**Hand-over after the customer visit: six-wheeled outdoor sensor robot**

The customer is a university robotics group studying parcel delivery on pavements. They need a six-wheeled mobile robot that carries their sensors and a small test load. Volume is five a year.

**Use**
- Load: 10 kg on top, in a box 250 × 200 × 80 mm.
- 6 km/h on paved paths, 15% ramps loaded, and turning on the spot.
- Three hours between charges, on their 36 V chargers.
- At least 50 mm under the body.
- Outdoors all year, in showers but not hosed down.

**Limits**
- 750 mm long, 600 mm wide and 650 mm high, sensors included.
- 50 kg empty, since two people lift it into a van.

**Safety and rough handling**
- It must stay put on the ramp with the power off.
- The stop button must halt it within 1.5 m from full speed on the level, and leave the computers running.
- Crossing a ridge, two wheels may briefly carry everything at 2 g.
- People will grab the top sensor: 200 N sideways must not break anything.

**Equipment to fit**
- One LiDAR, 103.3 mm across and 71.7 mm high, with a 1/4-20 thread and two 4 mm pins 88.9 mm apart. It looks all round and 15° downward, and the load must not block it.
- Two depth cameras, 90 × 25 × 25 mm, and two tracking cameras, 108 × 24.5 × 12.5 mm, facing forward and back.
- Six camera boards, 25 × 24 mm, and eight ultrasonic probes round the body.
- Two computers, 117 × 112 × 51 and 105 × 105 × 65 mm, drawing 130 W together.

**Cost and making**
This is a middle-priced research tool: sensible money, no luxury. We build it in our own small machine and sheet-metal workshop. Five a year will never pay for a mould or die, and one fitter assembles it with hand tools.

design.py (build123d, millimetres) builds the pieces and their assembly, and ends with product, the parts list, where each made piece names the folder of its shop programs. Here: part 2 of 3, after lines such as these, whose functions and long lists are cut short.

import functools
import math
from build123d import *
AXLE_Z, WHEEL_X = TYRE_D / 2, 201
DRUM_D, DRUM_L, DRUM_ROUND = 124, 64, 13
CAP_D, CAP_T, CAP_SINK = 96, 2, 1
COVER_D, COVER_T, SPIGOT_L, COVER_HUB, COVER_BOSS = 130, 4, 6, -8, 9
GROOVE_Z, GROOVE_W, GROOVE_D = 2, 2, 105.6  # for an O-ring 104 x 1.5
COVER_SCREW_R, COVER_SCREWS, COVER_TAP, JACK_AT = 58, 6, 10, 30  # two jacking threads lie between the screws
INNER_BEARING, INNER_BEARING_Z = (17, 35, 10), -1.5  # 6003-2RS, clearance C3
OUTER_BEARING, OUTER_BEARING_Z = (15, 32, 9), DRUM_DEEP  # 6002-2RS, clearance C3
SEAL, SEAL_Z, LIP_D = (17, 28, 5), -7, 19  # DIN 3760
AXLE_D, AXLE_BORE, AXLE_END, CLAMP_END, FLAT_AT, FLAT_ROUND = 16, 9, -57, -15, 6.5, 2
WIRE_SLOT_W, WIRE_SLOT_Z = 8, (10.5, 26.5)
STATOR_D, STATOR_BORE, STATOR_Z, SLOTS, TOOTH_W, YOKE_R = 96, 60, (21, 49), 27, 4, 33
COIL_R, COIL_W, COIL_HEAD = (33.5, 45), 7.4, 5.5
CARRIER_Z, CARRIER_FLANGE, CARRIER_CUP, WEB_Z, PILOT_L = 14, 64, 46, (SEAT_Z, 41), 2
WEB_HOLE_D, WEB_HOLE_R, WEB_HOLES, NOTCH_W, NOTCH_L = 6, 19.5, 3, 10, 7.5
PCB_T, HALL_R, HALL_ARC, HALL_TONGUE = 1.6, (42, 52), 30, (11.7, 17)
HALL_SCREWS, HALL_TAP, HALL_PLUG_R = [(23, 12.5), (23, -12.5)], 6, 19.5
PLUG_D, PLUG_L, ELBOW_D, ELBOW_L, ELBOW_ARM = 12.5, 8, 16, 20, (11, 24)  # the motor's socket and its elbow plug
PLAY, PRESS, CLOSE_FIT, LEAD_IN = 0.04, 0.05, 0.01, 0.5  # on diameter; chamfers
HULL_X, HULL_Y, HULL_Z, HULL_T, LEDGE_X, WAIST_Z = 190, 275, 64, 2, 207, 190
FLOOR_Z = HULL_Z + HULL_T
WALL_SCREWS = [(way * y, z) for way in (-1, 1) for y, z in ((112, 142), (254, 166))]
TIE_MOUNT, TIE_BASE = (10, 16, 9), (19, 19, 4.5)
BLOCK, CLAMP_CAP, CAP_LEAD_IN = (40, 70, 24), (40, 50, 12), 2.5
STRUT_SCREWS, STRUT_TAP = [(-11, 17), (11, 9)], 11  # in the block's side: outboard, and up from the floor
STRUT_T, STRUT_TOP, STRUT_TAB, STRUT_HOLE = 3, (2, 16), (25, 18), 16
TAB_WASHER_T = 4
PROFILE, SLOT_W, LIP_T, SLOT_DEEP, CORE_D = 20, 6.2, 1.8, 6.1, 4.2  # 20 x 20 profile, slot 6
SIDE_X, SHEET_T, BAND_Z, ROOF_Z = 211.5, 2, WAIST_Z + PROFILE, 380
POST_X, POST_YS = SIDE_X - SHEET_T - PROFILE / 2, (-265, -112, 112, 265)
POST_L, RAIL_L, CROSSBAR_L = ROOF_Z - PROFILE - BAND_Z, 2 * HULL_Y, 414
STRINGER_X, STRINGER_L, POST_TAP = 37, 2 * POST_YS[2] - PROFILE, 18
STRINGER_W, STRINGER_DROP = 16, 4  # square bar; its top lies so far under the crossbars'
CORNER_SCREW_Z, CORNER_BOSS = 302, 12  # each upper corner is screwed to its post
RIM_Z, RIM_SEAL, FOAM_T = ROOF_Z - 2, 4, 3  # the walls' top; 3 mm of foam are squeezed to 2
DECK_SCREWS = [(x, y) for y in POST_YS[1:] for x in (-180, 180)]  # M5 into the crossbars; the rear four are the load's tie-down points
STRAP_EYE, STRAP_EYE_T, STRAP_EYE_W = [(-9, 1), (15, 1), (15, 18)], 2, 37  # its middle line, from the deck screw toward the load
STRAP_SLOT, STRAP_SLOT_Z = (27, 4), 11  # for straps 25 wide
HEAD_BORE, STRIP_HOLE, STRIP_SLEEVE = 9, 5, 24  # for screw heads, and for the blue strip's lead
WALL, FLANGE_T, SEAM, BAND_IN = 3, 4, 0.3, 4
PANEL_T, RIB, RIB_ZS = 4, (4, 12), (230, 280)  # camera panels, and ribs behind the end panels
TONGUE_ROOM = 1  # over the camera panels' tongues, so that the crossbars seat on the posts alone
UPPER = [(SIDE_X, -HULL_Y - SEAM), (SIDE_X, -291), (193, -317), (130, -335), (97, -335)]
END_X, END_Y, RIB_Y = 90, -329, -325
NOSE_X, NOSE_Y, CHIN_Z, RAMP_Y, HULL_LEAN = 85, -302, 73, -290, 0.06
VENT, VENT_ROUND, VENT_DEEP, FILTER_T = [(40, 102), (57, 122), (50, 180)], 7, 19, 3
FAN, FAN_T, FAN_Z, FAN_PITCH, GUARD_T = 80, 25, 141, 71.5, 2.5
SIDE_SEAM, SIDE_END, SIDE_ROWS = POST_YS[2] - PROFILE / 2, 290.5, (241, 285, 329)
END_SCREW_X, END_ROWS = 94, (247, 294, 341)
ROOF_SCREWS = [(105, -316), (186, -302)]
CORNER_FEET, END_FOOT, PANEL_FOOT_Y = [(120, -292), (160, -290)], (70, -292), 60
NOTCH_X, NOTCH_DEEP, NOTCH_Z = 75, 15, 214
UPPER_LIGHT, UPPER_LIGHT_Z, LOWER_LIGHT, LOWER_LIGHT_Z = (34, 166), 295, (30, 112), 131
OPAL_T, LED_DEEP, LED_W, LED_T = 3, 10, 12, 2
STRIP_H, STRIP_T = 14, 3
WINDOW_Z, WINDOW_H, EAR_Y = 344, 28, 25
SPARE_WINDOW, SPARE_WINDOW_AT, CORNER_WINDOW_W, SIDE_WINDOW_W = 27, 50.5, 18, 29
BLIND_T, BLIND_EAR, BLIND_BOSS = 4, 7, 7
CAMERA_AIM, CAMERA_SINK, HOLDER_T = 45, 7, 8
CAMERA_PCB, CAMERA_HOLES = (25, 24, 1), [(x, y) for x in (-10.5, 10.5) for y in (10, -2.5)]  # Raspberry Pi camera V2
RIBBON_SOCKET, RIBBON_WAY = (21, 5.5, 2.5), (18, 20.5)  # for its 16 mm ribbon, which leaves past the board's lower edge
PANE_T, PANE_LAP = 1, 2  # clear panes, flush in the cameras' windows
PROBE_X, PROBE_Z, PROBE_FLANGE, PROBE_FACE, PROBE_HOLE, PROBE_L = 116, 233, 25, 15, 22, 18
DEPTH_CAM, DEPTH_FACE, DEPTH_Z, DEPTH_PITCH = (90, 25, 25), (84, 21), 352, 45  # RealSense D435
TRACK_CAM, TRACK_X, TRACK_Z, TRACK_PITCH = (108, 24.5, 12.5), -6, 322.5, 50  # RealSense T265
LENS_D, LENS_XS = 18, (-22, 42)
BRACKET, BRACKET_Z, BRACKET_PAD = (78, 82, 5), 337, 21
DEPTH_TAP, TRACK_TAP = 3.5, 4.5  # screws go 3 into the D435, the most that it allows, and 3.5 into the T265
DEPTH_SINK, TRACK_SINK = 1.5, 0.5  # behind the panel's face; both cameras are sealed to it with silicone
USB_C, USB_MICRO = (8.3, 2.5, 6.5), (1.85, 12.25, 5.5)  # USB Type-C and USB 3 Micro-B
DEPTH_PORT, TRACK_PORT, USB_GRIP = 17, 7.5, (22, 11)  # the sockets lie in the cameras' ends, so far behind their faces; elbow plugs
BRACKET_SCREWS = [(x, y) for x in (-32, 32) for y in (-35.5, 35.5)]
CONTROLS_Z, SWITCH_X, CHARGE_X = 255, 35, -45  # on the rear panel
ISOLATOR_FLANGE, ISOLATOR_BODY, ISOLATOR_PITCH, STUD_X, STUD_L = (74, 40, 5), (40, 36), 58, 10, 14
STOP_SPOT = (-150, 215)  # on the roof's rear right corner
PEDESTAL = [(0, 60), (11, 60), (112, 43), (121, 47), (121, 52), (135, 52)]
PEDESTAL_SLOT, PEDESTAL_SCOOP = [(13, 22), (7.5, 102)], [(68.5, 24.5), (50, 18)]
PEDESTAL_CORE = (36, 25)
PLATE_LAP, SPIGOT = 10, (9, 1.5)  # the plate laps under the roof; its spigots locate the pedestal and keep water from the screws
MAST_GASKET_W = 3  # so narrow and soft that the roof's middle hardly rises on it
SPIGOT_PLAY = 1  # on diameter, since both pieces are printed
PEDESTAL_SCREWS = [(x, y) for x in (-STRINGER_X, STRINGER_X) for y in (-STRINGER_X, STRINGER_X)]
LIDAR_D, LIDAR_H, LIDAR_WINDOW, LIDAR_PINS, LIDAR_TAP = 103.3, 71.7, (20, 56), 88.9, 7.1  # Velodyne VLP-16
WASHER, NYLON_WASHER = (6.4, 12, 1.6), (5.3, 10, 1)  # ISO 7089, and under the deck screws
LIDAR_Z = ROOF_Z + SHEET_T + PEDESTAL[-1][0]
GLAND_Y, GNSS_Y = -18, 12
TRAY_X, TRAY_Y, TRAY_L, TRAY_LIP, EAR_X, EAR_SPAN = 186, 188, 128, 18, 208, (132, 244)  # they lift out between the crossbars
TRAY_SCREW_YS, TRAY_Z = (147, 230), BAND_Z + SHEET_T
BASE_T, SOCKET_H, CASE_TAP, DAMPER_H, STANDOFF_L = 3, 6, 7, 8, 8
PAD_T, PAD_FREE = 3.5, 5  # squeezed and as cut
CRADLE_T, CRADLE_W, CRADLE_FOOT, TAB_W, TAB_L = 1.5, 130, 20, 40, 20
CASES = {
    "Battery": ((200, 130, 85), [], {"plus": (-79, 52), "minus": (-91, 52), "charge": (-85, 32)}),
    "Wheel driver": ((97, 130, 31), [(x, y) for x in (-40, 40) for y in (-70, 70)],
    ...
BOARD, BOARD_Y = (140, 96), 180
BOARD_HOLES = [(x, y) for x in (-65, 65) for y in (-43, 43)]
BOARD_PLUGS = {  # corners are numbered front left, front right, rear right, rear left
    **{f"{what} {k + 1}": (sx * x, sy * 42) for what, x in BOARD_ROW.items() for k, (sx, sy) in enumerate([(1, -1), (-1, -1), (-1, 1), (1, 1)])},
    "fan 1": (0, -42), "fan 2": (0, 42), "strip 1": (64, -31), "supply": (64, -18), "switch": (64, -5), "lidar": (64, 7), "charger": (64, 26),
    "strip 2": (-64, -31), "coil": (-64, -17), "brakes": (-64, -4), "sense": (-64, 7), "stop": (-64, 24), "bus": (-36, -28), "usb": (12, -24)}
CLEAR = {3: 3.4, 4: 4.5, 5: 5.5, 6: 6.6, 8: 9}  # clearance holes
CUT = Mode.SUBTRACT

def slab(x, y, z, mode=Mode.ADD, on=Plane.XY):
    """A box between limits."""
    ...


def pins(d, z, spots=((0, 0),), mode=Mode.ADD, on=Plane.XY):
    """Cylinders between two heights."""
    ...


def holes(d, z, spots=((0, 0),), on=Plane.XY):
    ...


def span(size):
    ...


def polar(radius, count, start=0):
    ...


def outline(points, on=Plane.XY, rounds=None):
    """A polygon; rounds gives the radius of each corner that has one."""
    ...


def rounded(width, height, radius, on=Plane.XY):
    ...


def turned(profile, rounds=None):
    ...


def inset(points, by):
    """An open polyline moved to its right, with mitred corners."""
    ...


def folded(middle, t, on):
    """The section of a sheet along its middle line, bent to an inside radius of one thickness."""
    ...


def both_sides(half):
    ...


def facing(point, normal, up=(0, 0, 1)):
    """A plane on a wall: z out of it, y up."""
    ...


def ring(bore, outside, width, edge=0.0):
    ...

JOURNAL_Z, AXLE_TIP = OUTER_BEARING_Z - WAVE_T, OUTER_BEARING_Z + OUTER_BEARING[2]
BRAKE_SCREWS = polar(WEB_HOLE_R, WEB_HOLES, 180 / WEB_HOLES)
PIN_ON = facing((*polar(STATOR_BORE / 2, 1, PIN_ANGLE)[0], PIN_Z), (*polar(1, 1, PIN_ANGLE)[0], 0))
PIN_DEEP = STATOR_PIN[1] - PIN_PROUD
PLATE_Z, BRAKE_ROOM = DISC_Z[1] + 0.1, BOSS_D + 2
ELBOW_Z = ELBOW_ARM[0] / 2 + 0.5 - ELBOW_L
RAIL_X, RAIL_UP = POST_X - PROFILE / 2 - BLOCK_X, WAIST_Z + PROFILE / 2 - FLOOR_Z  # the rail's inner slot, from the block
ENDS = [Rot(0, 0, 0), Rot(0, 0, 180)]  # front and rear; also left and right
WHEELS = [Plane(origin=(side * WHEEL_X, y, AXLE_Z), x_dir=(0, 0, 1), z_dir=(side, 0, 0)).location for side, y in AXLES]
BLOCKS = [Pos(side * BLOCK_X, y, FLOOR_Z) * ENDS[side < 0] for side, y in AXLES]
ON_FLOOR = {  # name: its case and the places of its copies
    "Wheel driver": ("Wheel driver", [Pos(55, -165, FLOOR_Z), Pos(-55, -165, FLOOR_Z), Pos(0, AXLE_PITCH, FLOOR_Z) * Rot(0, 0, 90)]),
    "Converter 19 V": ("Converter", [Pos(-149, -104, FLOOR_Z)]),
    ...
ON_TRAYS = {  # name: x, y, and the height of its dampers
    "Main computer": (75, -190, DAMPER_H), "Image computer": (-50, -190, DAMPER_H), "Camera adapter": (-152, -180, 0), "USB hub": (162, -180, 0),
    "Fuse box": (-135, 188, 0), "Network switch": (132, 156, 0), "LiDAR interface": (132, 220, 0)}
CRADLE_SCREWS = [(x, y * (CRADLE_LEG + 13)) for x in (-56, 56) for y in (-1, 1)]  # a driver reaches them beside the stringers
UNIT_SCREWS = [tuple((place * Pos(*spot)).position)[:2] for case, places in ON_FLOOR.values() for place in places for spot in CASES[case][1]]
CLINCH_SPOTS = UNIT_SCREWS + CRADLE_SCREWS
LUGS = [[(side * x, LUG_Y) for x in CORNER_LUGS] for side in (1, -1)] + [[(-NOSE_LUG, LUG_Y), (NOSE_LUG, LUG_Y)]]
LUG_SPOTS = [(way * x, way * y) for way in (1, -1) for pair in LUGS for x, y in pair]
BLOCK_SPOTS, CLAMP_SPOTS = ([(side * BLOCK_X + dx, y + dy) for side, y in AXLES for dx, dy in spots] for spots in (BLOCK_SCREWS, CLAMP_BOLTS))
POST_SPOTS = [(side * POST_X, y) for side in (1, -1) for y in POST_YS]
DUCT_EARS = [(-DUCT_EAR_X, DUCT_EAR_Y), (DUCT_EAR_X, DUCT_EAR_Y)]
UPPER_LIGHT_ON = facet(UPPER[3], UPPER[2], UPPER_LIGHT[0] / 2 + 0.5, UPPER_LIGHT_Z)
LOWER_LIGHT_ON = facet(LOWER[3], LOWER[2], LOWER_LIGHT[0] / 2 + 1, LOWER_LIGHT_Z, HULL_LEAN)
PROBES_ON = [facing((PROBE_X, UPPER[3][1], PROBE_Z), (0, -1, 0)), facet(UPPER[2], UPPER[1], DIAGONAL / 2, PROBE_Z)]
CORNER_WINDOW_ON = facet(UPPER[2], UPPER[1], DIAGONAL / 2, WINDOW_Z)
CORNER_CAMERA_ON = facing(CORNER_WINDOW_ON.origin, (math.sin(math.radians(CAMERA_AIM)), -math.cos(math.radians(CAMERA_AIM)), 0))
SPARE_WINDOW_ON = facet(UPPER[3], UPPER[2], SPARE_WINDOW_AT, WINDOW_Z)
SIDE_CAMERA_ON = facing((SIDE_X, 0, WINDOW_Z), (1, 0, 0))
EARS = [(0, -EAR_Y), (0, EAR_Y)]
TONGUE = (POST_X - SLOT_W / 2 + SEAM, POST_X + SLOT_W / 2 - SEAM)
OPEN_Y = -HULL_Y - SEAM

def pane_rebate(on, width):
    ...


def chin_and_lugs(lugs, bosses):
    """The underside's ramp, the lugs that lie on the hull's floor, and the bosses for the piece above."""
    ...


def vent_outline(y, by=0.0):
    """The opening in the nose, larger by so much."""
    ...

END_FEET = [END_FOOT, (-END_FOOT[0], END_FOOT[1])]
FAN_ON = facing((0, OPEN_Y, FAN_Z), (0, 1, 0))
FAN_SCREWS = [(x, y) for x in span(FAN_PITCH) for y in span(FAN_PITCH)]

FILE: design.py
def make_nose():
    half = NOSE_X - SEAM
    with BuildPart() as part:
        slab((-half, half), (NOSE_Y, OPEN_Y), (HULL_Z, WAIST_Z))
        slab((WALL - half, half - WALL), (NOSE_Y + WALL, OPEN_Y), (CHIN_Z + WALL, WAIST_Z - FLANGE_T), CUT)
        extrude(vent_outline(NOSE_Y, WALL), amount=OPEN_Y - NOSE_Y, dir=(0, 1, 0))
        extrude(vent_outline(NOSE_Y), amount=VENT_DEEP, dir=(0, 1, 0), mode=CUT)
        with BuildSketch(FAN_ON):  # grille
            Circle(FAN / 2 - 2)
            with GridLocations(0, 9.5, 1, 7):
                Rectangle(FAN, 2, mode=CUT)
        extrude(amount=NOSE_Y + VENT_DEEP - OPEN_Y, mode=CUT)
        holes(2.8, (NOSE_Y + VENT_DEEP - OPEN_Y, 0), FAN_SCREWS, FAN_ON)
        chin_and_lugs(LUGS[2], END_FEET)
    return part.part


def make_air_filter():
    with BuildPart() as part:
        with BuildSketch():
            add(Plane.XZ.to_local_coords(vent_outline(0, -0.5)))
        extrude(amount=FILTER_T, dir=(0, 0, 1))
    return part.part


DEPTH_BACK = DEPTH_SINK + DEPTH_CAM[2]
ISOLATOR_SCREWS = [(x, 0) for x in span(ISOLATOR_PITCH)]


def end_face(sunk, x=0, z=0):
    return facing((x, END_Y + sunk, z), (0, -1, 0))


def end_panel(sunk):
    """The panel between two corners, with the depth and the tracking camera; its middle lies so much deeper."""
    half, foot_y = END_X - SEAM, END_FOOT[1] + 10
    section = [(END_Y, RIM_Z), (END_Y, BAND_Z), (END_Y + BAND_IN, WAIST_Z), (foot_y, WAIST_Z), (foot_y, WAIST_Z + FLANGE_T),
               (END_Y + BAND_IN + WALL, WAIST_Z + FLANGE_T), (END_Y + WALL, BAND_Z), (END_Y + WALL, RIM_Z)]
    extrude(outline(section, Plane.YZ), amount=half, both=True)
    if sunk:
        slab(span(2 * (NOTCH_X + WALL)), (END_Y, END_Y + sunk + WALL), (NOTCH_Z - WALL, RIM_Z))
        slab(span(2 * NOTCH_X), (END_Y, END_Y + sunk), (NOTCH_Z, ROOF_Z), CUT)
    for side in (1, -1):  # flanges behind the corners
        tall = (END_ROWS[0] - 6, END_ROWS[-1] + 6)
        slab((side * (half - 4), side * half), (END_Y + 1, RIB_Y), tall)
        slab((side * (half - 4), side * (END_SCREW_X + 6)), (RIB_Y, RIB_Y + 8), tall)
        holes(4, (-RIB_Y - 8, -RIB_Y), [(side * END_SCREW_X, z) for z in END_ROWS], Plane.XZ)
    for z in RIB_ZS:
        slab(span(2 * (NOTCH_X + WALL if sunk else half - 4)), span(RIB[0]), (-WALL - RIB[1], -WALL), on=end_face(sunk, 0, z))
    holes(CLEAR[4], (WAIST_Z, WAIST_Z + FLANGE_T), END_FEET)
    extrude(rounded(DEPTH_FACE[0] + 0.6, DEPTH_FACE[1] + 0.6, DEPTH_FACE[1], end_face(sunk, 0, DEPTH_Z)), amount=-WALL, mode=CUT)
    extrude(rounded(DEPTH_CAM[0] + 0.6, DEPTH_CAM[1] + 0.6, DEPTH_CAM[1], end_face(sunk + DEPTH_SINK - SEAM, 0, DEPTH_Z)), amount=-WALL, mode=CUT)
    extrude(rounded(TRACK_CAM[0] + 0.6, TRACK_CAM[1] + 0.6, 3.3, end_face(sunk, TRACK_X, TRACK_Z)), amount=-WALL, mode=CUT)
    pins(8, (-DEPTH_BACK, -1), BRACKET_SCREWS, on=end_face(sunk, 0, BRACKET_Z))
    holes(2.3, (-DEPTH_BACK, 11 - DEPTH_BACK), BRACKET_SCREWS, end_face(sunk, 0, BRACKET_Z))


def make_front_panel():
    with BuildPart() as part:
        end_panel(0)
    return part.part


def make_rear_panel():
    with BuildPart() as part:
        end_panel(NOTCH_DEEP)
        on = end_face(NOTCH_DEEP, 0, CONTROLS_Z)
        holes(22.4, (-WALL, 0), [(SWITCH_X, 0)], on)  # the isolator's barrel and screws
        holes(CLEAR[5], (-WALL, 0), [(SWITCH_X + x, y) for x, y in ISOLATOR_SCREWS], on)
        holes(16.4, (-WALL, 0), [(CHARGE_X, 0)], on)  # GX16
        top = end_face(NOTCH_DEEP, 0, ROOF_Z)  # a lip stands in the roof's notch: turned round, the roof doesn't seat
        slab(span(30), (-12, SHEET_T), (SEAM, WALL), on=top)
        slab(span(30), (-12, -4), (-1, WALL), on=top)
    return part.part


def make_camera_panel():
    half, inside = SIDE_SEAM - SEAM, SIDE_X - PANEL_T
    with BuildPart() as part:
        extrude(outline([(inside, BAND_Z), (SIDE_X - 1.5, BAND_Z), (SIDE_X, BAND_Z + 7), (SIDE_X, RIM_Z), (inside, RIM_Z)], Plane.XZ), amount=half, both=True)
        for side in (1, -1):  # ribs whose tongues slide down the posts' slots, and feet on the rail
            tall = (BAND_Z, BAND_Z + POST_L - TONGUE_ROOM)
            slab((TONGUE[0], inside), (side * (half - WALL), side * half), tall)
            slab(TONGUE, (side * half, side * (half + WALL)), tall)
            slab((POST_X - 6, inside), (side * PANEL_FOOT_Y - 8, side * PANEL_FOOT_Y + 8), (BAND_Z, BAND_Z + FLANGE_T))
        holes(CLEAR[3], (BAND_Z, BAND_Z + FLANGE_T), [(POST_X, -PANEL_FOOT_Y), (POST_X, PANEL_FOOT_Y)])
        slab(span(SIDE_WINDOW_W), span(WINDOW_H), (-PANEL_T, 0), CUT, SIDE_CAMERA_ON)
        pane_rebate(SIDE_CAMERA_ON, SIDE_WINDOW_W)
        pins(10, (-CAMERA_SINK, -PANEL_T), EARS, on=SIDE_CAMERA_ON)
        holes(CLEAR[3], (-CAMERA_SINK, 0), EARS, SIDE_CAMERA_ON)
        holes(6, (WALL - CAMERA_SINK, 0), EARS, SIDE_CAMERA_ON)
    return part.part


def make_side_panel():
    """x runs from the robot's middle toward its end, y up from the rail."""
    with BuildPart() as part:
        slab((SIDE_SEAM + SEAM, SIDE_END), (0, RIM_Z - BAND_Z), (0, SHEET_T))
        holes(CLEAR[3], (0, SHEET_T), [(y, z - BAND_Z) for y in POST_YS[2:] for z in SIDE_ROWS])
    return part.part


ROOF_SPOTS = [(sx * x, sy * y) for sx, sy in ((1, 1), (-1, 1), (-1, -1), (1, -1)) for x, y in ROOF_SCREWS]


def octagon(z, across):
    return outline(polar(across / math.cos(math.pi / 8), 8, 22.5), Plane.XY.offset(z))


def roof_plan(by=0.0):
    """The roof's outline, smaller by so much."""
    corner = [*UPPER[1:], (END_X, END_Y)]
    rear = [(-x, -y) for x, y in [*corner, (NOTCH_X, END_Y), (NOTCH_X, END_Y + NOTCH_DEEP)]]
    points = both_sides(corner) + both_sides(rear)
    return outline(inset([points[-1], *points, points[0]], by)[1:-1])


def make_roof():
    """It lifts off over the LiDAR, which stays on the frame."""
    with BuildPart() as part:
        extrude(roof_plan(), amount=SHEET_T, dir=(0, 0, 1))
        extrude(octagon(0, PEDESTAL[0][1] + 0.4), amount=SHEET_T, dir=(0, 0, 1), mode=CUT)
        holes(CLEAR[3], (0, SHEET_T), ROOF_SPOTS)
        holes(CLEAR[5], (0, SHEET_T), DECK_SCREWS)
        holes(22.4, (0, SHEET_T), [STOP_SPOT])  # IEC 60947-5-1, 22 mm with its keyway
        slab(span(3.4), (0, 13), (0, SHEET_T), CUT, Plane((*STOP_SPOT, 0)))
    return part.part


def make_strap_eye():
    """Folded from sheet; x points from its deck screw toward the load."""
    with BuildPart() as part:
        extrude(folded(STRAP_EYE, STRAP_EYE_T, Plane.XZ), amount=STRAP_EYE_W / 2, both=True)
        fillet(part.edges().filter_by(Axis.X).group_by(Axis.Z)[-1], 4)
        fillet(part.edges().filter_by(Axis.Z).group_by(Axis.X)[0], 4)
        holes(CLEAR[5], (0, STRAP_EYE_T))
        slot_on = facing((STRAP_EYE[-1][0], 0, STRAP_SLOT_Z), (1, 0, 0))
        extrude(rounded(*STRAP_SLOT, STRAP_SLOT[1] / 2, slot_on), amount=STRAP_EYE_T, both=True, mode=CUT)
    return part.part


def make_rim_seal():
    """A sponge strip under the roof's edge; z = 0 is the roof's underside."""
    with BuildPart() as part:
        extrude(roof_plan(), amount=FOAM_T, dir=(0, 0, -1))
        extrude(roof_plan(RIM_SEAL), amount=FOAM_T, dir=(0, 0, -1), mode=CUT)
    return part.part


def make_pedestal_plate():
    """Closes the roof under the pedestal, flush with it, and laps under its edge. z = 0 is the roof's underside."""
    foot = PEDESTAL[0][1]
    with BuildPart() as part:
        extrude(octagon(-STRINGER_DROP, foot + PLATE_LAP), amount=STRINGER_DROP + RIM_Z - ROOF_Z, dir=(0, 0, 1))
        extrude(octagon(-STRINGER_DROP, foot), amount=STRINGER_DROP + SHEET_T, dir=(0, 0, 1))
        pins(SPIGOT[0], (SHEET_T, SHEET_T + SPIGOT[1]), PEDESTAL_SCREWS)
        holes(CLEAR[4], (-STRINGER_DROP, SHEET_T + SPIGOT[1]), PEDESTAL_SCREWS)
        with BuildSketch(Plane.XY.offset(-STRINGER_DROP)):  # room for the two nuts
            with Locations((0, (GLAND_Y + GNSS_Y) / 2)):
                SlotCenterToCenter(GNSS_Y - GLAND_Y, 32, rotation=90)
        extrude(amount=STRINGER_DROP, mode=CUT)
        holes(12.4, (0, SHEET_T), [(0, GLAND_Y), (0, GNSS_Y)])
    return part.part


def make_mast_gasket():
    """Lies on the pedestal plate's lap, where the roof squeezes it."""
    with BuildPart() as part:
        extrude(octagon(0, PEDESTAL[0][1] + 1 + MAST_GASKET_W), amount=FOAM_T, dir=(0, 0, 1))
        extrude(octagon(0, PEDESTAL[0][1] + 1), amount=FOAM_T, dir=(0, 0, 1), mode=CUT)
    return part.part


def make_pedestal():
    foot, waist, head, top = (PEDESTAL[k][0] for k in (1, 2, 3, 5))
    with BuildPart() as scoop:
        for z, (x, radius) in zip((foot, waist), PEDESTAL_SCOOP):
            with BuildSketch(Plane.XY.offset(z)):
                with Locations((x, 0)):
                    Circle(radius)
        loft()
    with BuildPart() as part:
        loft([octagon(*level) for level in PEDESTAL[:4]], ruled=True)
        extrude(octagon(*PEDESTAL[4]), amount=top - head, dir=(0, 0, 1))
        with PolarLocations(0, 4, start_angle=45):
            add(scoop.part, mode=CUT)
        for on in (Plane.XZ, Plane.YZ):
            extrude(outline(both_sides(PEDESTAL_SLOT), on), amount=PEDESTAL[0][1], both=True, mode=CUT)
        Cone(*PEDESTAL_CORE, head, align=(Align.CENTER, Align.CENTER, Align.MIN), mode=CUT)
        holes(5, (0, foot - 1), PEDESTAL_SCREWS)
        holes(SPIGOT[0] + SPIGOT_PLAY, (0, SPIGOT[1]), PEDESTAL_SCREWS)
        slab(span(8), (0, PEDESTAL[0][1]), (0, 3), CUT)  # drains the core onto the roof
        holes(6.8, (head, top))  # 1/4-20 screw
        holes(10, (head, top), [(0, GLAND_Y)])
        holes(4.4, (top - 7, top), polar(LIDAR_PINS / 2, 2))  # the dowels are bonded with the LiDAR as their jig
    return part.part


def opal_bar(size):
    with BuildPart() as part:
        slab(span(size[0]), span(size[1]), (0, OPAL_T))
    return part.part


def make_upper_light_bar():
    return opal_bar(UPPER_LIGHT)


def make_lower_light_bar():
    return opal_bar(LOWER_LIGHT)


def pane(width):
    with BuildPart() as part:
        slab(span(width + 2 * PANE_LAP), span(WINDOW_H + 2 * PANE_LAP), (0, PANE_T))
    return part.part


def make_corner_pane():
    return pane(CORNER_WINDOW_W)


def make_side_pane():
    return pane(SIDE_WINDOW_W)


def make_camera_holder():
    """z = 0 is the ears' seat and the face of the camera's board. The ribbon turns back through the window under the board."""
    (width, height, t), (way, low) = CAMERA_PCB, RIBBON_WAY
    with BuildPart() as part:
        slab(span(width), (-EAR_Y + 1, height / 2 + 1.5), (-HOLDER_T, 2.5 - HOLDER_T))
        pins(4, (1 - HOLDER_T, -t), CAMERA_HOLES)
        slab(span(10), (height / 2 + 1, EAR_Y + 5), (-HOLDER_T, 0))
        slab(span(10), (-EAR_Y - 5, -low), (-HOLDER_T, 0))
        holes(1.8, (-HOLDER_T, 0), CAMERA_HOLES)
        holes(2.3, (-HOLDER_T, 0), EARS)
        slab(span(way), (-low, 3 - height / 2), (-HOLDER_T, 0), CUT)
        slab(span(way - 4), (-low, 0), (-HOLDER_T, 0), CUT)  # air for the sensor's back
    return part.part


def make_window_blind():
    """Shuts a corner's spare camera window from inside."""
    with BuildPart() as part:
        with BuildSketch():
            Rectangle(SPARE_WINDOW, WINDOW_H + 2 * WALL)
            SlotCenterToCenter(2 * EAR_Y, BLIND_EAR, rotation=90)
        extrude(amount=-BLIND_T)
        slab(span(SPARE_WINDOW - WALL), span(WINDOW_H), (-BLIND_T / 2, 0), CUT)
        pins(BLIND_EAR, (-BLIND_BOSS, 0), EARS)
        holes(2.3, (-BLIND_BOSS, 0), EARS)
    return part.part


DEPTH_SCREWS = [(x, DEPTH_Z - BRACKET_Z) for x in span(DEPTH_PITCH)]
TRACK_SCREWS = [(TRACK_X + x, TRACK_Z - BRACKET_Z) for x in span(TRACK_PITCH)]
BRACKET_STEP, BRACKET_ROUND = DEPTH_BACK - TRACK_CAM[2] - TRACK_SINK, 4


def make_camera_bracket():
    """z = 0 is the depth camera's seat; the shallower tracking camera sits on the step."""
    with BuildPart() as part:
        extrude(rounded(*BRACKET[:2], BRACKET_ROUND), amount=-BRACKET[2])
        slab(span(BRACKET[0]), [TRACK_Z - BRACKET_Z + y for y in span(BRACKET_PAD)], (0, BRACKET_STEP))
        holes(CLEAR[3], (-BRACKET[2], BRACKET_STEP), DEPTH_SCREWS + TRACK_SCREWS + BRACKET_SCREWS)
    return part.part


def make_control_board():
    with BuildPart() as part:
        extrude(rounded(*BOARD, 3), amount=PCB_T)
        holes(3.2, (0, PCB_T), BOARD_HOLES)
    return part.part


# ---------------------------------------------------------------- bought units
def make_lidar_base():
    with BuildPart() as part:
        pins(LIDAR_D, (0, LIDAR_WINDOW[0]))
        holes(LIDAR_D - 8, (LIDAR_WINDOW[0] - 6, LIDAR_WINDOW[0]))
        pins(12, (0, LIDAR_WINDOW[1]))  # spindle
        holes(6.35, (0, LIDAR_TAP))
        holes(4.1, (0, 5.5), polar(LIDAR_PINS / 2, 2))
    return part.part


def make_lidar_window():
    return ring(LIDAR_D - 7, LIDAR_D - 2, LIDAR_WINDOW[1] - LIDAR_WINDOW[0])


def make_lidar_cap():
    height, r = LIDAR_H - LIDAR_WINDOW[1], LIDAR_D / 2
    with BuildPart() as part:
        turned([(r - 4, 0), (r, 0), (r, height - 1), (r - 12, height), (0, height), (0, 2), (r - 4, 2)], {2: 2})
    return part.part


def make_lidar_rotor():
    low, high = LIDAR_WINDOW[0] - 5.9, LIDAR_WINDOW[1] + 1.9
    with BuildPart() as part:
        pins(LIDAR_D - 14, (low, high))
        holes(12.06, (low, high))
        slab(span(LIDAR_D), (-LIDAR_D, -34), (low + 5, high), CUT)
        pins(24, (34, 37), [(x, sum(LIDAR_WINDOW) / 2) for x in (-13, 13)], on=Plane.XZ)  # sending and receiving lens
    return part.part


def usb_port(end, deep):
    """A socket in a camera's end: z into the camera, x toward its back."""
    return Plane(origin=(end, 0, -deep), x_dir=(0, 0, -1), z_dir=(-1, 0, 0))


DEPTH_USB, TRACK_USB = usb_port(DEPTH_CAM[0] / 2, DEPTH_PORT), usb_port(TRACK_CAM[0] / 2, TRACK_PORT)


def usb_shell(size, on=Plane.XY, mode=Mode.ADD):
    width, height, length = size
    less = CLOSE_FIT * (mode == CUT)
    extrude(rounded(width - less, height - less, 0.4 * min(width, height), on), amount=length, mode=mode)


def make_usb_plug(size):
    with BuildPart() as part:
        slab((-size[0] / 2 - 2, USB_GRIP[0]), span(size[1] + 4), (-USB_GRIP[1], 0))
        fillet(part.edges().filter_by(Axis.X), 1.5)
        usb_shell(size)
    return part.part


def make_depth_camera():
    with BuildPart() as part:
        extrude(rounded(*DEPTH_CAM[:2], DEPTH_CAM[1]), amount=-DEPTH_CAM[2])
        extrude(rounded(DEPTH_FACE[0] - 4, DEPTH_FACE[1] - 4, DEPTH_FACE[1]), amount=-1, mode=CUT)
        holes(3, (-DEPTH_CAM[2], DEPTH_TAP - DEPTH_CAM[2]), [(x, 0) for x in span(DEPTH_PITCH)])
        usb_shell(USB_C, DEPTH_USB, CUT)
    return part.part


def make_depth_glass():
    with BuildPart() as part:
        extrude(rounded(DEPTH_FACE[0] - 4, DEPTH_FACE[1] - 4, DEPTH_FACE[1]), amount=-1)
    return part.part


def make_tracking_glass():
    with BuildPart() as part:
        extrude(rounded(TRACK_CAM[0] - 3, TRACK_CAM[1] - 3, 1.5), amount=-1)
        holes(LENS_D, (-1, 0), [(x, 0) for x in LENS_XS])
    return part.part


def make_tracking_camera():
    glass = make_tracking_glass()
    with BuildPart() as part:
        extrude(rounded(*TRACK_CAM[:2], 3), amount=-TRACK_CAM[2])
        add(glass, mode=CUT)
        for x in LENS_XS:  # fisheye lenses
            holes(10, (-1, 0), [(x, 0)])
            pins(6, (-1, 0), [(x, 0)])
        holes(3, (-TRACK_CAM[2], TRACK_TAP - TRACK_CAM[2]), [(x, 0) for x in span(TRACK_PITCH)])
        usb_shell(USB_MICRO, TRACK_USB, CUT)
    return part.part


def make_camera_board():
    with BuildPart() as part:
        extrude(rounded(*CAMERA_PCB[:2], 2), amount=-CAMERA_PCB[2])
        holes(2.3, (-CAMERA_PCB[2], 0), CAMERA_HOLES)
        width, length, height = RIBBON_SOCKET
        slab(span(width), (-CAMERA_PCB[1] / 2, length - CAMERA_PCB[1] / 2), (-CAMERA_PCB[2] - height, -CAMERA_PCB[2]))
    return part.part


def make_camera_lens():
    y = CAMERA_HOLES[1][1]
    with BuildPart() as part:
        slab(span(8.5), (y - 4.25, y + 4.25), (0, 2.8))
        pins(7, (0, 4.6), [(0, y)])
        holes(3, (3.6, 4.6), [(0, y)])
    return part.part


def make_camera_flex():
    """The sensor's flexible lead and its plug."""
    with BuildPart() as part:
        slab(span(6), (CAMERA_HOLES[1][1] + 4.25, 6), (0, 0.6))
        slab((-6, 3), (5, 9.5), (0, 1.8))
    return part.part


def make_probe():
    with BuildPart() as part:
        pins(PROBE_FACE, (-8, 2))
        pins(PROBE_HOLE - 4, (-PROBE_L, -8))
        chamfer(part.edges().sort_by(Axis.Z)[-1], LEAD_IN)
    return part.part


def make_probe_collar():
    face, barrel, flange = PROBE_FACE / 2, PROBE_HOLE / 2 + 0.6, PROBE_FLANGE / 2
    with BuildPart() as part:
        turned([(face, -8), (barrel - 1.5, -8), (barrel, -5), (barrel, 0), (flange, 0), (flange, 1), (flange - 1, 2), (face, 2)])
    return part.part


def make_led_strip(size):
    length = size[1] - 12
    with BuildPart() as part:
        slab(span(LED_W), span(length), (0, LED_T / 2))
        with Locations((0, 0, LED_T / 2)), GridLocations(0, 16, 1, int(length // 16)):
            Box(5, 5, LED_T)
    return part.part


def make_blue_strip():
    """x along the rail, y up from its middle; the foot is pushed into the slot, and the lead's sleeve through the rail."""
    with BuildPart() as part:
        slab(span(RAIL_L), (PROFILE / 2 - STRIP_H, PROFILE / 2), (0, STRIP_T))
        slab(span(RAIL_L), span(SLOT_W - 0.1), (-LIP_T, 0))
        pins(STRIP_HOLE - 0.2, (-STRIP_SLEEVE, 0))
    return part.part


def make_fan():
    with BuildPart() as part:
        extrude(rounded(FAN, FAN, 4), amount=FAN_T)
        holes(FAN - 4, (0, FAN_T))
        pins(34, (1, FAN_T))
        with Locations((0, 0, FAN_T - 1)):
            for angle in (45, 135):
                Box(FAN - 2, 4, 2, rotation=(0, 0, angle))
        with Locations((0, 0, 11.5)), PolarLocations(25.5, 7):
            Box(20, 20, 1, rotation=(50, 0, 0))
        holes(4.3, (0, FAN_T), FAN_SCREWS)
    return part.part


def make_fan_guard():
    with BuildPart() as part:
        with BuildSketch():
            RectangleRounded(FAN, FAN, 4)
            for radius in range(FAN // 2 - 2, 10, -7):  # rings of slots
                Circle(radius, mode=CUT)
                Circle(radius - 5)
            for angle in (45, 135):
                Rectangle(FAN, 3, rotation=angle)
        extrude(amount=GUARD_T)
        holes(4.3, (0, GUARD_T), FAN_SCREWS)
    return part.part


def make_case(name):
    """A bought electric unit: those on the floor have a base flange, those on the trays tapped holes."""
    (width, length, height), fixings, sockets = CASES[name]
    with BuildPart() as part:
        if name == "Contactor":
            pins(width, (0, height))
        else:
            extrude(rounded(width, length, 10 if "computer" in name else 3), amount=height)
        if name == "Battery":
            fillet(part.edges().group_by(Axis.Z)[-1], 2)
        elif name in ON_TRAYS:
            holes(3, (0, CASE_TAP), fixings)
        else:
            extrude(rounded(width, 2 * fixings[-1][1] + 10, 3), amount=BASE_T)
            holes(CLEAR[4], (0, BASE_T), fixings)
        if name in ("Wheel driver", "Converter", "Image computer"):  # cooling fins
            with Locations((0, 0, height)), GridLocations(8, 0, int(width // 8) - 1, 1):
                Box(4, length, 10, mode=CUT)
        if name == "Fuse box":  # five blade fuses, and the drives' MIDI fuse
            with Locations((0, 0, height)):
                with GridLocations(0, 12, 1, 5):
                    Box(19, 5, 12)
                with Locations((0, 49)):
                    Box(41, 12, 16)
        for key, (x, y) in sockets.items():
            if "computer" in name:
                slab((x - 6, x + 6), (y - 8, y + SOCKET_H), (10, 20))
            elif isinstance(key, int):
                slab([x + dx for dx in span(RIBBON_SOCKET[0])], [y + dy for dy in span(RIBBON_SOCKET[1])], (height, height + SOCKET_H))
            else:
                slab((x - 5, x + 5), (y - 5, y + 5), (height - 5, height + SOCKET_H))
    return part.part


def make_stop_button():
    with BuildPart() as part:
        turned([(0, -14), (11, -14), (11, 0), (14.5, 0), (14.5, 7), (9, 7), (9, 12), (20, 12), (20, 18), (12, 21), (0, 22)], {8: 2})
        slab(span(3), (10, 12.5), (-2, 0))
    return part.part


def make_main_switch():
    """The isolator's key; z = 0 is the inside of the panel."""
    with BuildPart() as part:
        pins(10, (0, 16))
        extrude(rounded(32, 8, 4, Plane.XY.offset(14)), amount=10)
    return part.part


def make_main_contacts():
    """The isolator's barrel, flange and body, with two M8 studs."""
    (across, length), t = ISOLATOR_BODY, ISOLATOR_FLANGE[2]
    with BuildPart() as part:
        extrude(rounded(*ISOLATOR_FLANGE[:2], 14), amount=-t)
        pins(across, (-length, 0))
        pins(22, (0, 13))
        holes(10, (0, 13))
        pins(8, (-length - STUD_L, -length), [(-STUD_X, 0), (STUD_X, 0)])
        holes(CLEAR[5], (-t, 0), ISOLATOR_SCREWS)
    return part.part


def make_contact_block():
    """Screws onto the barrel of the 22 mm stop button, under the roof."""
    with BuildPart() as part:
        pins(30, (-16, 0))
        slab(span(30), span(30), (-34, -14))
        holes(22, (-12, 0))
    return part.part


def make_charge_socket():
    with BuildPart() as part:
        pins(16, (-14, 0))
        pins(19, (0, 2))
        pins(16, (2, 8))
        holes(1.7, (-2, 8), polar(3.5, 3))  # its contacts are sunk in the insulator
    return part.part


def make_socket_cap():
    with BuildPart() as part:
        turned([(7.8, 2), (10, 2), (10, 10), (0, 10), (0, 8), (7.8, 8)], {2: 1.5})
    return part.part


def tie_saddle(size):
    width, length, height = size
    slab(span(width), span(length), (0, height))
    slab(span(width), span(5), (height - 2.7, height - 1.2), CUT)


def make_tie_base():
    with BuildPart() as part:
        tie_saddle(TIE_BASE)
    return part.part


def make_tie_mount():
    with BuildPart() as part:
        tie_saddle(TIE_MOUNT)
        holes(4, (0, 5))
    return part.part


def make_gnss_receiver():
    with BuildPart() as part:
        turned([(0, -12), (6, -12), (6, 0), (17, 0), (17, 13), (0, 13)], {4: 5})
    return part.part


def make_gland():
    with BuildPart() as part:
        with BuildSketch():
            RegularPolygon(7.5, 6, major_radius=False)
        extrude(amount=3.5)
        turned([(0, -8), (6, -8), (6, 5.5), (8.4, 5.5), (8.4, 16), (6, 22), (0, 22)])
        holes(6.5, (-8, 22))
    return part.part


def make_thin_nut(d, across, height):
    with BuildPart() as part:
        with BuildSketch():
            RegularPolygon(across / 2, 6, major_radius=False)
            Circle(d / 2, mode=CUT)
        extrude(amount=height)
    return part.part


def make_damper():
    with BuildPart() as part:
        pins(8, (0, DAMPER_H))
        pins(3, (DAMPER_H, DAMPER_H + 6))
        holes(3, (0, 4.5))
    return part.part


def make_lock_nut():
    with BuildPart() as part:
        add(make_thin_nut(5, 8, 4.7))
        turned([(2.5, 4.7), (3.75, 4.7), (3.2, 6.2), (2.5, 6.2)])
    return part.part


def make_clinch_nut(d):
    body, height, shank = {3: (6.3, 1.5, 4.2), 4: (7.9, 2, 5.4)}[d]
    with BuildPart() as part:
        pins(body, (0, height))
        pins(shank, (-0.9, 0))
        holes(d, (-0.9, height))
    return part.part


def make_insert(d, length):
    with BuildPart() as part:
        pins(d + 1, (-length, 0))
        holes(d, (-length, 0))
    return part.part


def make_dowel(d, length):
    with BuildPart() as part:
        pins(d, (0, length))
        chamfer(part.edges().filter_by(GeomType.CIRCLE), d / 10)
    return part.part


HEADS = {  # diameter, height and key
    "ISO7380": {3: (5.7, 1.65, 2), 4: (7.6, 2.2, 2.5), 5: (9.5, 2.75, 3), 6: (10.5, 3.3, 4), 8: (14, 4.4, 5)},
    "ISO4762": {3: (5.5, 3, 2.5), 4: (7, 4, 3), 5: (8.5, 5, 4), 6.35: (9.5, 6.35, 4.76)},
    "TAPPING": {2.2: (4.2, 1.83, 1.5), 2.9: (5.5, 2.41, 2), 3.5: (6.6, 2.9, 2.5)}}


def make_screw(name):
    """A screw by its designation, such as "ISO7380 M4x10"."""
    kind, size = name.split()
    d, length = map(float, size.lstrip("M").split("x"))
    across, height, key = HEADS[kind][d]
    r, R = d / 2, across / 2
    head = {"ISO7380": [(R, 0.15 * height), (0.9 * R, 0.42 * height), (0.46 * R, height)], "ISO4762": [(R, 0.9 * height), (0.9 * R, height)],
            "TAPPING": [(R, 0.55 * height), (0.65 * R, height)]}[kind]
    tip = [(0.2 * r, -length), (r, 0.8 * d - length)] if kind == "TAPPING" else [(0.77 * r, -length), (r, 0.12 * d - length)]
    with BuildPart() as part:
        turned([(0, -length), *tip, (r, 0), (R, 0), *head, (0, height)])
        with BuildSketch(Plane.XY.offset(height)):
            RegularPolygon(key / 2, 6, major_radius=False)
        extrude(amount=-0.6 * height, mode=CUT)
    return part.part


# ---------------------------------------------------------------- places of the copies
FLIP = Rot(180, 0, 0)


def up(spots, z, base=Location()):
    return [base * Pos(x, y, z) for x, y in spots]


def down(spots, z, base=Location()):
    return [base * Pos(x, y, z) * FLIP for x, y in spots]


def each(bases, places):
    return [base * place for base in bases for place in places]


def corners(*planes):
    """Planes of the front left corner, on all four: front left, front right, rear right, rear left."""
    other = lambda v: Vector(-v.X, v.Y, v.Z)
    return each(ENDS, [p.location for p in planes] + [facing(other(p.origin), other(p.z_dir), other(p.y_dir)).location for p in planes])


def at_z(z):
    return [Pos(0, 0, z)]


ALONG_Y, ALONG_X = Rot(90, 0, 0), Rot(90, 90, 0)  # a profile's y is up
TOP_Z = ROOF_Z + SHEET_T
PEDESTAL_AT, LIDAR_AT = Pos(0, 0, TOP_Z), Pos(0, 0, LIDAR_Z)
CAMERAS = corners(CORNER_CAMERA_ON.offset(-CAMERA_SINK)) + each(ENDS, [SIDE_CAMERA_ON.offset(-CAMERA_SINK).location])
END_FACES = [end * end_face(sunk).location for end, sunk in zip(ENDS, (0, NOTCH_DEEP))]
BRACKETS = each(END_FACES, [Pos(0, BRACKET_Z, -DEPTH_BACK)])
DEPTH_AT, TRACK_AT = each(END_FACES, [Pos(0, DEPTH_Z, -DEPTH_SINK)]), each(END_FACES, [Pos(TRACK_X, TRACK_Z, -TRACK_SINK)])

ISOLATOR_AT, CHARGE_AT = END_FACES[1] * Pos(SWITCH_X, CONTROLS_Z, -WALL), END_FACES[1] * Pos(CHARGE_X, CONTROLS_Z)
WALL_FACES = [facing((side * HULL_X, y, z), (side, 0, 0)).location for side in (1, -1) for y, z in WALL_SCREWS]
POST_FACES = corners(facing((POST_X, -HULL_Y, CORNER_SCREW_Z), (0, 1, 0)))
TIE_BASES = {  # what they are stuck to: where
    **{f"Crossbar-{k + 1}": down([(-24, y), (24, y)], ROOF_Z - PROFILE) for k, y in enumerate(POST_YS)},
    "Hull-1": up([(x, y) for x in (-111, 111) for y in (-30, 45)], FLOOR_Z), "Control tray-1": up([(-85, 150), (-85, 180)], TRAY_Z)}
UPPER_BARS, LOWER_BARS = corners(UPPER_LIGHT_ON.offset(-OPAL_T)), corners(LOWER_LIGHT_ON.offset(-OPAL_T))
SIDE_FACES = [facing((side * SIDE_X, y, z), (side, 0, 0)).location for side in (1, -1) for y in POST_YS for z in SIDE_ROWS]
TRAY_SPOTS = [(side * POST_X, end * y) for end in (-1, 1) for side in (1, -1) for y in TRAY_SCREW_YS]
PANEL_SPOTS = [(side * POST_X, y) for side in (1, -1) for y in (-PANEL_FOOT_Y, PANEL_FOOT_Y)]
FEET = [(way * x, way * y) for way in (1, -1) for x, y in [*CORNER_FEET, *[(-x, y) for x, y in CORNER_FEET], *END_FEET]]
END_SCREWS = corners(*[facing((END_SCREW_X, END_Y, z), (0, -1, 0)) for z in END_ROWS])
TRAY_UNIT_SPOTS = {damped: [(x + dx, y + dy) for name, (x, y, h) in ON_TRAYS.items() if bool(h) == damped for dx, dy in CASES[name][1]] for damped in (True, False)}
BOARD_AT = Pos(0, BOARD_Y, BAND_Z + STANDOFF_L)
STRUTS = each(BLOCKS, [Plane.XZ.offset(-BLOCK[1] / 2 - STRUT_T).location])
STRUT_SEATS = each(STRUTS, [facing((RAIL_X, RAIL_UP, STRUT_HOLE), (-1, 0, 0)).location])

PLACES = {
    "Hull": [Location()],
    "Clinch nut": down(CLINCH_SPOTS, HULL_Z),
    "Rail": [Pos(side * POST_X, 0, WAIST_Z + PROFILE / 2) * ALONG_Y for side in (1, -1)],
    "Post": up(POST_SPOTS, BAND_Z + POST_L / 2),
    "Crossbar": [Pos(0, y, ROOF_Z - PROFILE / 2) * ENDS[y < 0] * ALONG_X for y in POST_YS],
    "Stringer": [Pos(side * STRINGER_X, 0, ROOF_Z - PROFILE / 2) * ALONG_Y for side in (1, -1)],
    "Post screw": down(POST_SPOTS, WAIST_Z - HULL_T),
    "Crossbar screw": up(POST_SPOTS, ROOF_Z - SLOT_DEEP),
    "Stringer screw": each(ENDS, [facing((x, POST_YS[1] - PROFILE / 2 + SLOT_DEEP, ROOF_Z - PROFILE / 2), (0, -1, 0)).location for x in span(2 * STRINGER_X)]),
    "Slot nut": each(SIDE_FACES, at_z(-SHEET_T)) + up(TRAY_SPOTS + PANEL_SPOTS, BAND_Z),
    "Axle block": BLOCKS,
    "Axle grommet": each(WHEELS, at_z(HULL_X - WHEEL_X)),
    "Wall screw": WALL_FACES,
    "Tie mount": each(WALL_FACES, down([(0, 0)], -HULL_T)),
    "Tie base": [place for places in TIE_BASES.values() for place in places],
    "Block screw": down(BLOCK_SPOTS, HULL_Z),
    "Wheel strut": STRUTS,
    "Strut screw": each(STRUTS, down(STRUT_SCREWS, 0)),
    "Strut nut": STRUT_SEATS,
    "Tab washer": each(STRUT_SEATS, at_z(STRUT_T)),
    "Rail screw": each(STRUT_SEATS, at_z(STRUT_T + TAB_WASHER_T)),
    "Axle clamp": each(BLOCKS, at_z(AXLE_Z + FLAT_AT - FLOOR_Z)),
    "Clamp bolt": down(CLAMP_SPOTS, HULL_Z),
    **dict.fromkeys(["Axle", "Key", "Stator carrier", "Stator", "Winding", "Magnet ring", "Drum", "Motor cover", "Tyre"], WHEELS),
    **dict.fromkeys(["Motor socket", "Motor plug"], each(WHEELS, at_z(AXLE_END))),
    "Stator pin": each(WHEELS, [PIN_ON.offset(-PIN_DEEP).location]),
    **dict.fromkeys(["Brake", "Brake disc"], each(WHEELS, at_z(WEB_Z[1]))),
    "Brake plate": each(WHEELS, at_z(WEB_Z[1] + PLATE_Z)),
    "Brake screw": each(WHEELS, down(BRAKE_SCREWS, WEB_Z[0])),
    "Hall board": each(WHEELS, down([(0, 0)], CARRIER_Z)),
    "Hall board screw": each(WHEELS, down(HALL_SCREWS, CARRIER_Z - PCB_T)),
    "Encoder ring": each(WHEELS, at_z(COVER_BOSS)),
    **dict.fromkeys(["Inboard bearing inner ring", "Inboard bearing outer ring"], each(WHEELS, at_z(INNER_BEARING_Z))),
    **dict.fromkeys(["Outboard bearing inner ring", "Outboard bearing outer ring"], each(WHEELS, at_z(OUTER_BEARING_Z))),
    "Wave washer": each(WHEELS, at_z(JOURNAL_Z)),
    "Lip seal": each(WHEELS, at_z(SEAL_Z)),
    "O-ring": each(WHEELS, at_z(GROOVE_Z + GROOVE_W / 2)),
    "Cover screw": each(WHEELS, down(polar(COVER_SCREW_R, COVER_SCREWS), -COVER_T)),
    "Hub cap": each(WHEELS, at_z(DRUM_L - CAP_SINK)),
    **{name: places for name, (_, places) in ON_FLOOR.items()},
    "Unit screw": up(UNIT_SCREWS, FLOOR_Z + BASE_T),
    "Battery pad": at_z(FLOOR_Z),
    "Battery": at_z(FLOOR_Z + PAD_T),
    "Battery cradle": at_z(FLOOR_Z),
    "Cradle screw": up(CRADLE_SCREWS, FLOOR_Z + CRADLE_T),
    **dict.fromkeys(["Lower corner", "Lower corner mirrored", "Nose", "Upper corner", "Upper corner mirrored", "Camera panel"], ENDS),
    "Insert M4": down(LUG_SPOTS, FLOOR_Z) + up(FEET, WAIST_Z),
    "Lug screw": down(LUG_SPOTS, HULL_Z),
    "Foot screw": up(FEET, WAIST_Z + FLANGE_T),
    "Air filter": each(ENDS, [Plane.XZ.offset(-NOSE_Y - VENT_DEEP).location]),
    "Fan": [FAN_ON.location, ENDS[1] * FAN_ON.offset(FAN_T).location * Rot(0, 180, 0)],  # the front one blows in, the rear one out
    "Fan guard": each(ENDS, [FAN_ON.offset(FAN_T).location]),
    "Fan screw": each(ENDS, up(FAN_SCREWS, FAN_T + GUARD_T, FAN_ON.location)),
    "Upper light bar": UPPER_BARS[:2], "Upper tail bar": UPPER_BARS[2:], "Lower light bar": LOWER_BARS[:2], "Lower tail bar": LOWER_BARS[2:],
    "Upper LED strip": corners(UPPER_LIGHT_ON.offset(-LED_DEEP)),
    "Lower LED strip": corners(LOWER_LIGHT_ON.offset(-LED_DEEP)),
    "Blue strip": each(ENDS, [facing((SIDE_X - SHEET_T, 0, WAIST_Z + PROFILE / 2), (1, 0, 0)).location]),
    "Computer tray": [Pos(0, -TRAY_Y, BAND_Z)],
    "Control tray": [Pos(0, TRAY_Y, BAND_Z)],
    "Tray screw": up(TRAY_SPOTS, TRAY_Z),
    "Air duct": [Location()],
    "Duct nut": up(DUCT_EARS, TRAY_Z),
    "Duct screw": down(DUCT_EARS, BAND_Z - WALL),
    **{name: [Pos(x, y, TRAY_Z + h)] for name, (x, y, h) in ON_TRAYS.items()},
    "Damper": up(TRAY_UNIT_SPOTS[True], TRAY_Z),
    "Computer screw": down(TRAY_UNIT_SPOTS[True], BAND_Z),
    "Case screw": down(TRAY_UNIT_SPOTS[False], BAND_Z),
    "Standoff": up(BOARD_HOLES, -STANDOFF_L, BOARD_AT),
    "Control board": [BOARD_AT],
    "Board screw": up(BOARD_HOLES, PCB_T, BOARD_AT),
    "Front panel": ENDS[:1],
    "Rear panel": ENDS[1:],
    "Insert M3": each(END_SCREWS, at_z(END_Y - RIB_Y)) + up(ROOF_SPOTS, ROOF_Z),
    "End screw": END_SCREWS,
    "Corner insert": POST_FACES,
    "Corner screw": each(POST_FACES, at_z(PROFILE)),
    **dict.fromkeys(["Depth camera", "Depth camera glass"], DEPTH_AT),
    **dict.fromkeys(["Tracking camera", "Tracking camera glass"], TRACK_AT),
    "USB plug": each(DEPTH_AT, [DEPTH_USB.location]),
    "Micro USB plug": each(TRACK_AT, [TRACK_USB.location]),
    "Camera bracket": BRACKETS,
    "Depth camera screw": each(BRACKETS, down(DEPTH_SCREWS, -BRACKET[2])),
    "Tracking camera screw": each(BRACKETS, down(TRACK_SCREWS, -BRACKET[2])),
    "Bracket screw": each(BRACKETS, down(BRACKET_SCREWS, -BRACKET[2])),
    "Stop button": up([STOP_SPOT], TOP_Z), "Stop contacts": up([STOP_SPOT], ROOF_Z),
    **dict.fromkeys(["Main switch", "Main contacts"], [ISOLATOR_AT]),
    "Isolator screw": up(ISOLATOR_SCREWS, WALL, ISOLATOR_AT), "Isolator nut": down(ISOLATOR_SCREWS, -ISOLATOR_FLANGE[2], ISOLATOR_AT),
    **dict.fromkeys(["Charge socket", "Socket cap"], [CHARGE_AT]), "Socket nut": down([(0, 0)], -WALL, CHARGE_AT),
    "Corner pane": corners(CORNER_WINDOW_ON.offset(-PANE_T)),
    "Side pane": each(ENDS, [SIDE_CAMERA_ON.offset(-PANE_T).location]),
    **dict.fromkeys(["Ultrasonic probe", "Probe collar"], corners(*PROBES_ON)),
    **dict.fromkeys(["Camera holder", "Perimeter camera", "Camera lens", "Camera flex"], CAMERAS),
    "Camera screw": each(CAMERAS, up(CAMERA_HOLES, 0)),
    "Holder screw": each(CAMERAS, up(EARS, WALL)),
    "Window blind": corners(SPARE_WINDOW_ON.offset(-WALL)),
    "Blind screw": each(corners(SPARE_WINDOW_ON), up(EARS, 0)),
    "Panel screw": up(PANEL_SPOTS, BAND_Z + FLANGE_T),
    "Side panel": [Plane(origin=(side * (SIDE_X - SHEET_T * (side == end)), 0, BAND_Z), x_dir=(0, end, 0), z_dir=(end, 0, 0)).location for side in (1, -1) for end in (-1, 1)],
    "Side screw": SIDE_FACES,
    **dict.fromkeys(["Roof", "Rim seal", "Pedestal plate"], at_z(ROOF_Z)),
    "Mast gasket": at_z(RIM_Z),
    "Deck nut": [place * Rot(0, 0, 90) for place in up(DECK_SCREWS, ROOF_Z)],
    "Deck washer": up(DECK_SCREWS, TOP_Z),
    "Deck screw": up(DECK_SCREWS[:2], TOP_Z + NYLON_WASHER[2]),
    "Strap eye": [Pos(x, y, TOP_Z + NYLON_WASHER[2]) * ENDS[x > 0] for x, y in DECK_SCREWS[2:]],
    "Strap screw": up(DECK_SCREWS[2:], TOP_Z + NYLON_WASHER[2] + STRAP_EYE_T),
    "Roof screw": up(ROOF_SPOTS, TOP_Z),
    "Gland": up([(0, GLAND_Y)], TOP_Z),
    "GNSS receiver": up([(0, GNSS_Y)], TOP_Z),
    "Plate nut": down([(0, GLAND_Y), (0, GNSS_Y)], ROOF_Z),
    "Pedestal": [PEDESTAL_AT],
    "Pedestal insert": down(PEDESTAL_SCREWS, TOP_Z + SPIGOT[1]),
    "Pedestal screw": down(PEDESTAL_SCREWS, ROOF_Z - STRINGER_DROP - STRINGER_W),
    "Dowel": up(polar(LIDAR_PINS / 2, 2), LIDAR_Z - 7),
    **dict.fromkeys(["LiDAR base", "LiDAR rotor"], [LIDAR_AT]),
    "LiDAR window": at_z(LIDAR_Z + LIDAR_WINDOW[0]),
    "LiDAR cap": at_z(LIDAR_Z + LIDAR_WINDOW[1]),
    "LiDAR washer": down([(0, 0)], TOP_Z + PEDESTAL[4][0]),
    "LiDAR screw": down([(0, 0)], TOP_Z + PEDESTAL[4][0] - WASHER[2]),
}

SCREWS = {  # those in the wheels, clamps, struts and frame get medium threadlocker
    "Post screw": "ISO7380 M5x35", "Crossbar screw": "ISO4762 M5x25", "Stringer screw": "ISO4762 M5x25", "Block screw": "ISO7380 M6x16",
    "Strut screw": "ISO7380 M6x12", "Rail screw": "ISO7380 M5x12", "Clamp bolt": "ISO7380 M8x40",
    "Hall board screw": "ISO7380 M3x6", "Cover screw": "ISO7380 M4x12", "Unit screw": "ISO4762 M4x8",
    "Cradle screw": "ISO7380 M4x6", "Lug screw": "ISO7380 M4x8", "Foot screw": "ISO4762 M4x10", "Fan screw": "TAPPING 3.5x35",
    "Tray screw": "ISO7380 M3x6", "Computer screw": "ISO7380 M3x6", "Case screw": "ISO7380 M3x6", "Board screw": "ISO7380 M3x6",
    "End screw": "ISO7380 M3x8", "Depth camera screw": "ISO7380 M3x8", "Tracking camera screw": "ISO7380 M3x22", "Bracket screw": "TAPPING 2.9x13",
    "Camera screw": "TAPPING 2.2x6.5", "Holder screw": "TAPPING 2.9x9.5", "Panel screw": "ISO4762 M3x8", "Side screw": "ISO7380 M3x6",
    "Blind screw": "TAPPING 2.9x9.5", "Roof screw": "ISO7380 M3x6", "Pedestal screw": "ISO4762 M4x30",
    "Brake screw": "ISO4762 M3x16", "Wall screw": "ISO7380 M4x6", "Duct screw": "ISO7380 M3x8", "Corner screw": "ISO7380 M5x25",
    "Isolator screw": "ISO7380 M5x16", "Deck screw": "ISO7380 M5x8", "Strap screw": "ISO7380 M5x10"}


def copies(name, shape=None):
    shape = make_screw(SCREWS[name]) if shape is None else shape
    return [place * shape for place in PLACES[name]]


# ---------------------------------------------------------------- wiring
# The long leads are tied in a loom under the crossbars, in two channels on the floor, and to the mounts on the hull's walls.
# None crosses the opening left of the stringers, through which the battery is lifted out on end.
LOOM_ZS, CHANNEL_XS, CHANNEL_ZS, MOUNT_X = (352, 347, 340), (108, 113), (73, 78), HULL_X - HULL_T - TIE_MOUNT[2] - 2
RIBBON_T, RIBBON_Z = 0.3, WINDOW_Z - 16


def socket(name, which, k=0):
    """Where a lead leaves a unit; z points along the lead."""
    if name == "Control board":
        return BOARD_AT * Pos(*BOARD_PLUGS[which], PCB_T)
    (_, _, height), _, sockets = CASES[ON_FLOOR[name][0] if name in ON_FLOOR else name]
    x, y = sockets[which]
    return PLACES[name][k] * (facing((x, y + SOCKET_H, 15), (0, 1, 0)).location if "computer" in name else Pos(x, y, height + SOCKET_H))


def behind(name, k, depth, x=0, y=0):
    return PLACES[name][k] * Pos(x, y, -depth) * FLIP


def lead(d, colour, start, end, *route):
    """A cable from socket to socket. Its route is a length straight out, or moves such as "z 290, y 60, x 80 z 231"; the corners are rounded."""
    points = [start.position]
    for leg in route:
        if isinstance(leg, str):
            for move in leg.split(","):
                to = dict(zip(move.split()[::2], map(float, move.split()[1::2])))
                points.append(Vector(*(to.get(axis, was) for axis, was in zip("xyz", points[-1]))))
        else:
            points.append(points[-1] + Plane(start).z_dir * leg)
    into = Plane(end).z_dir
    points += [end.position + into * (points[-1] - end.position).dot(into), end.position]
    points = [p for p, q in zip(points, [*points[1:], None]) if q is None or (p - q).length > 0.1]
    ways = [(b - a).normalized() for a, b in zip(points, points[1:])]
    through = [(points[0], ways[0])]
    for corner, before, after in zip(points[1:], ways, ways[1:]):
        setback = 3.3 * d * math.tan(math.radians(before.get_angle(after)) / 2)
        if setback > 0.1:
            through += [(corner - before * setback, before), (corner + after * setback, after)]
    through.append((points[-1], ways[-1]))
    return {"d": d, "finish": f"{colour} rubber", "through": [["chassis", [round(v, 2) for v in p], [round(v, 4) for v in way]] for p, way in through]}


def motor_leads(k):
    """The jacketed lead from the driver to the axle, and its phase, sensor and brake wires inside the motor."""
    wheel, start = WHEELS[k], AXLE_END + 6
    driver = socket("Wheel driver", "AABBAB"[k], (0, 1, 0, 1, 2, 2)[k])
    elbow = PLACES["Motor plug"][k] * facing((ELBOW_ARM[1], 0, ELBOW_Z), (1, 0, 0)).location
    phases = [lead(2.2, colour, wheel * Pos(-1.2, y, start), wheel * facing((1.1 - COIL_R[0], y, STATOR_Z[0] - 3), (1, 0, 0)).location)
              for y, colour in ((-2.3, "yellow"), (0, "green"), (2.3, "blue"))]
    sensors = lead(2.6, "grey", wheel * Pos(2.1, -1.2, start), wheel * Pos(HALL_PLUG_R, -1.2, CARRIER_Z), WIRE_SLOT_Z[1] - 3 - start)
    brake = lead(2, "orange", wheel * Pos(1.9, 1.5, start), wheel * Pos(WEB_HOLE_R, 1.5, WEB_Z[1]) * FLIP, STATOR_Z[0] - start)
    return [lead(7, "black", elbow, driver, f"z 135, y {driver.position.Y}"), *phases, sensors, brake]


def from_loom(plug):
    """The last moves of a lead that drops from the loom to the control board."""
    return f"y {plug.position.Y}, z 300, x {plug.position.X} z 260"


def corner_leads(k):
    """Both probes and both light bars of one corner, each in a lane of its own in the loom."""
    side, leads = (1, -1, -1, 1)[k], []
    ways = {"face probe": (behind("Ultrasonic probe", 2 * k, PROBE_L), [41], 10), "corner probe": (behind("Ultrasonic probe", 2 * k + 1, PROBE_L), [40], 13.5),
            "lower light": (behind("Lower LED strip", k, 0), [48, f"x {side * MOUNT_X}"], 17), "upper light": (behind("Upper LED strip", k, 0), [70], 20.5)}
    for what, (start, out, lane) in ways.items():
        plug = socket("Control board", f"{what} {k + 1}")
        leads.append(lead(3, "black", start, plug, *out, f"z {LOOM_ZS[1]}, x {side * lane}", from_loom(plug)))
    return leads
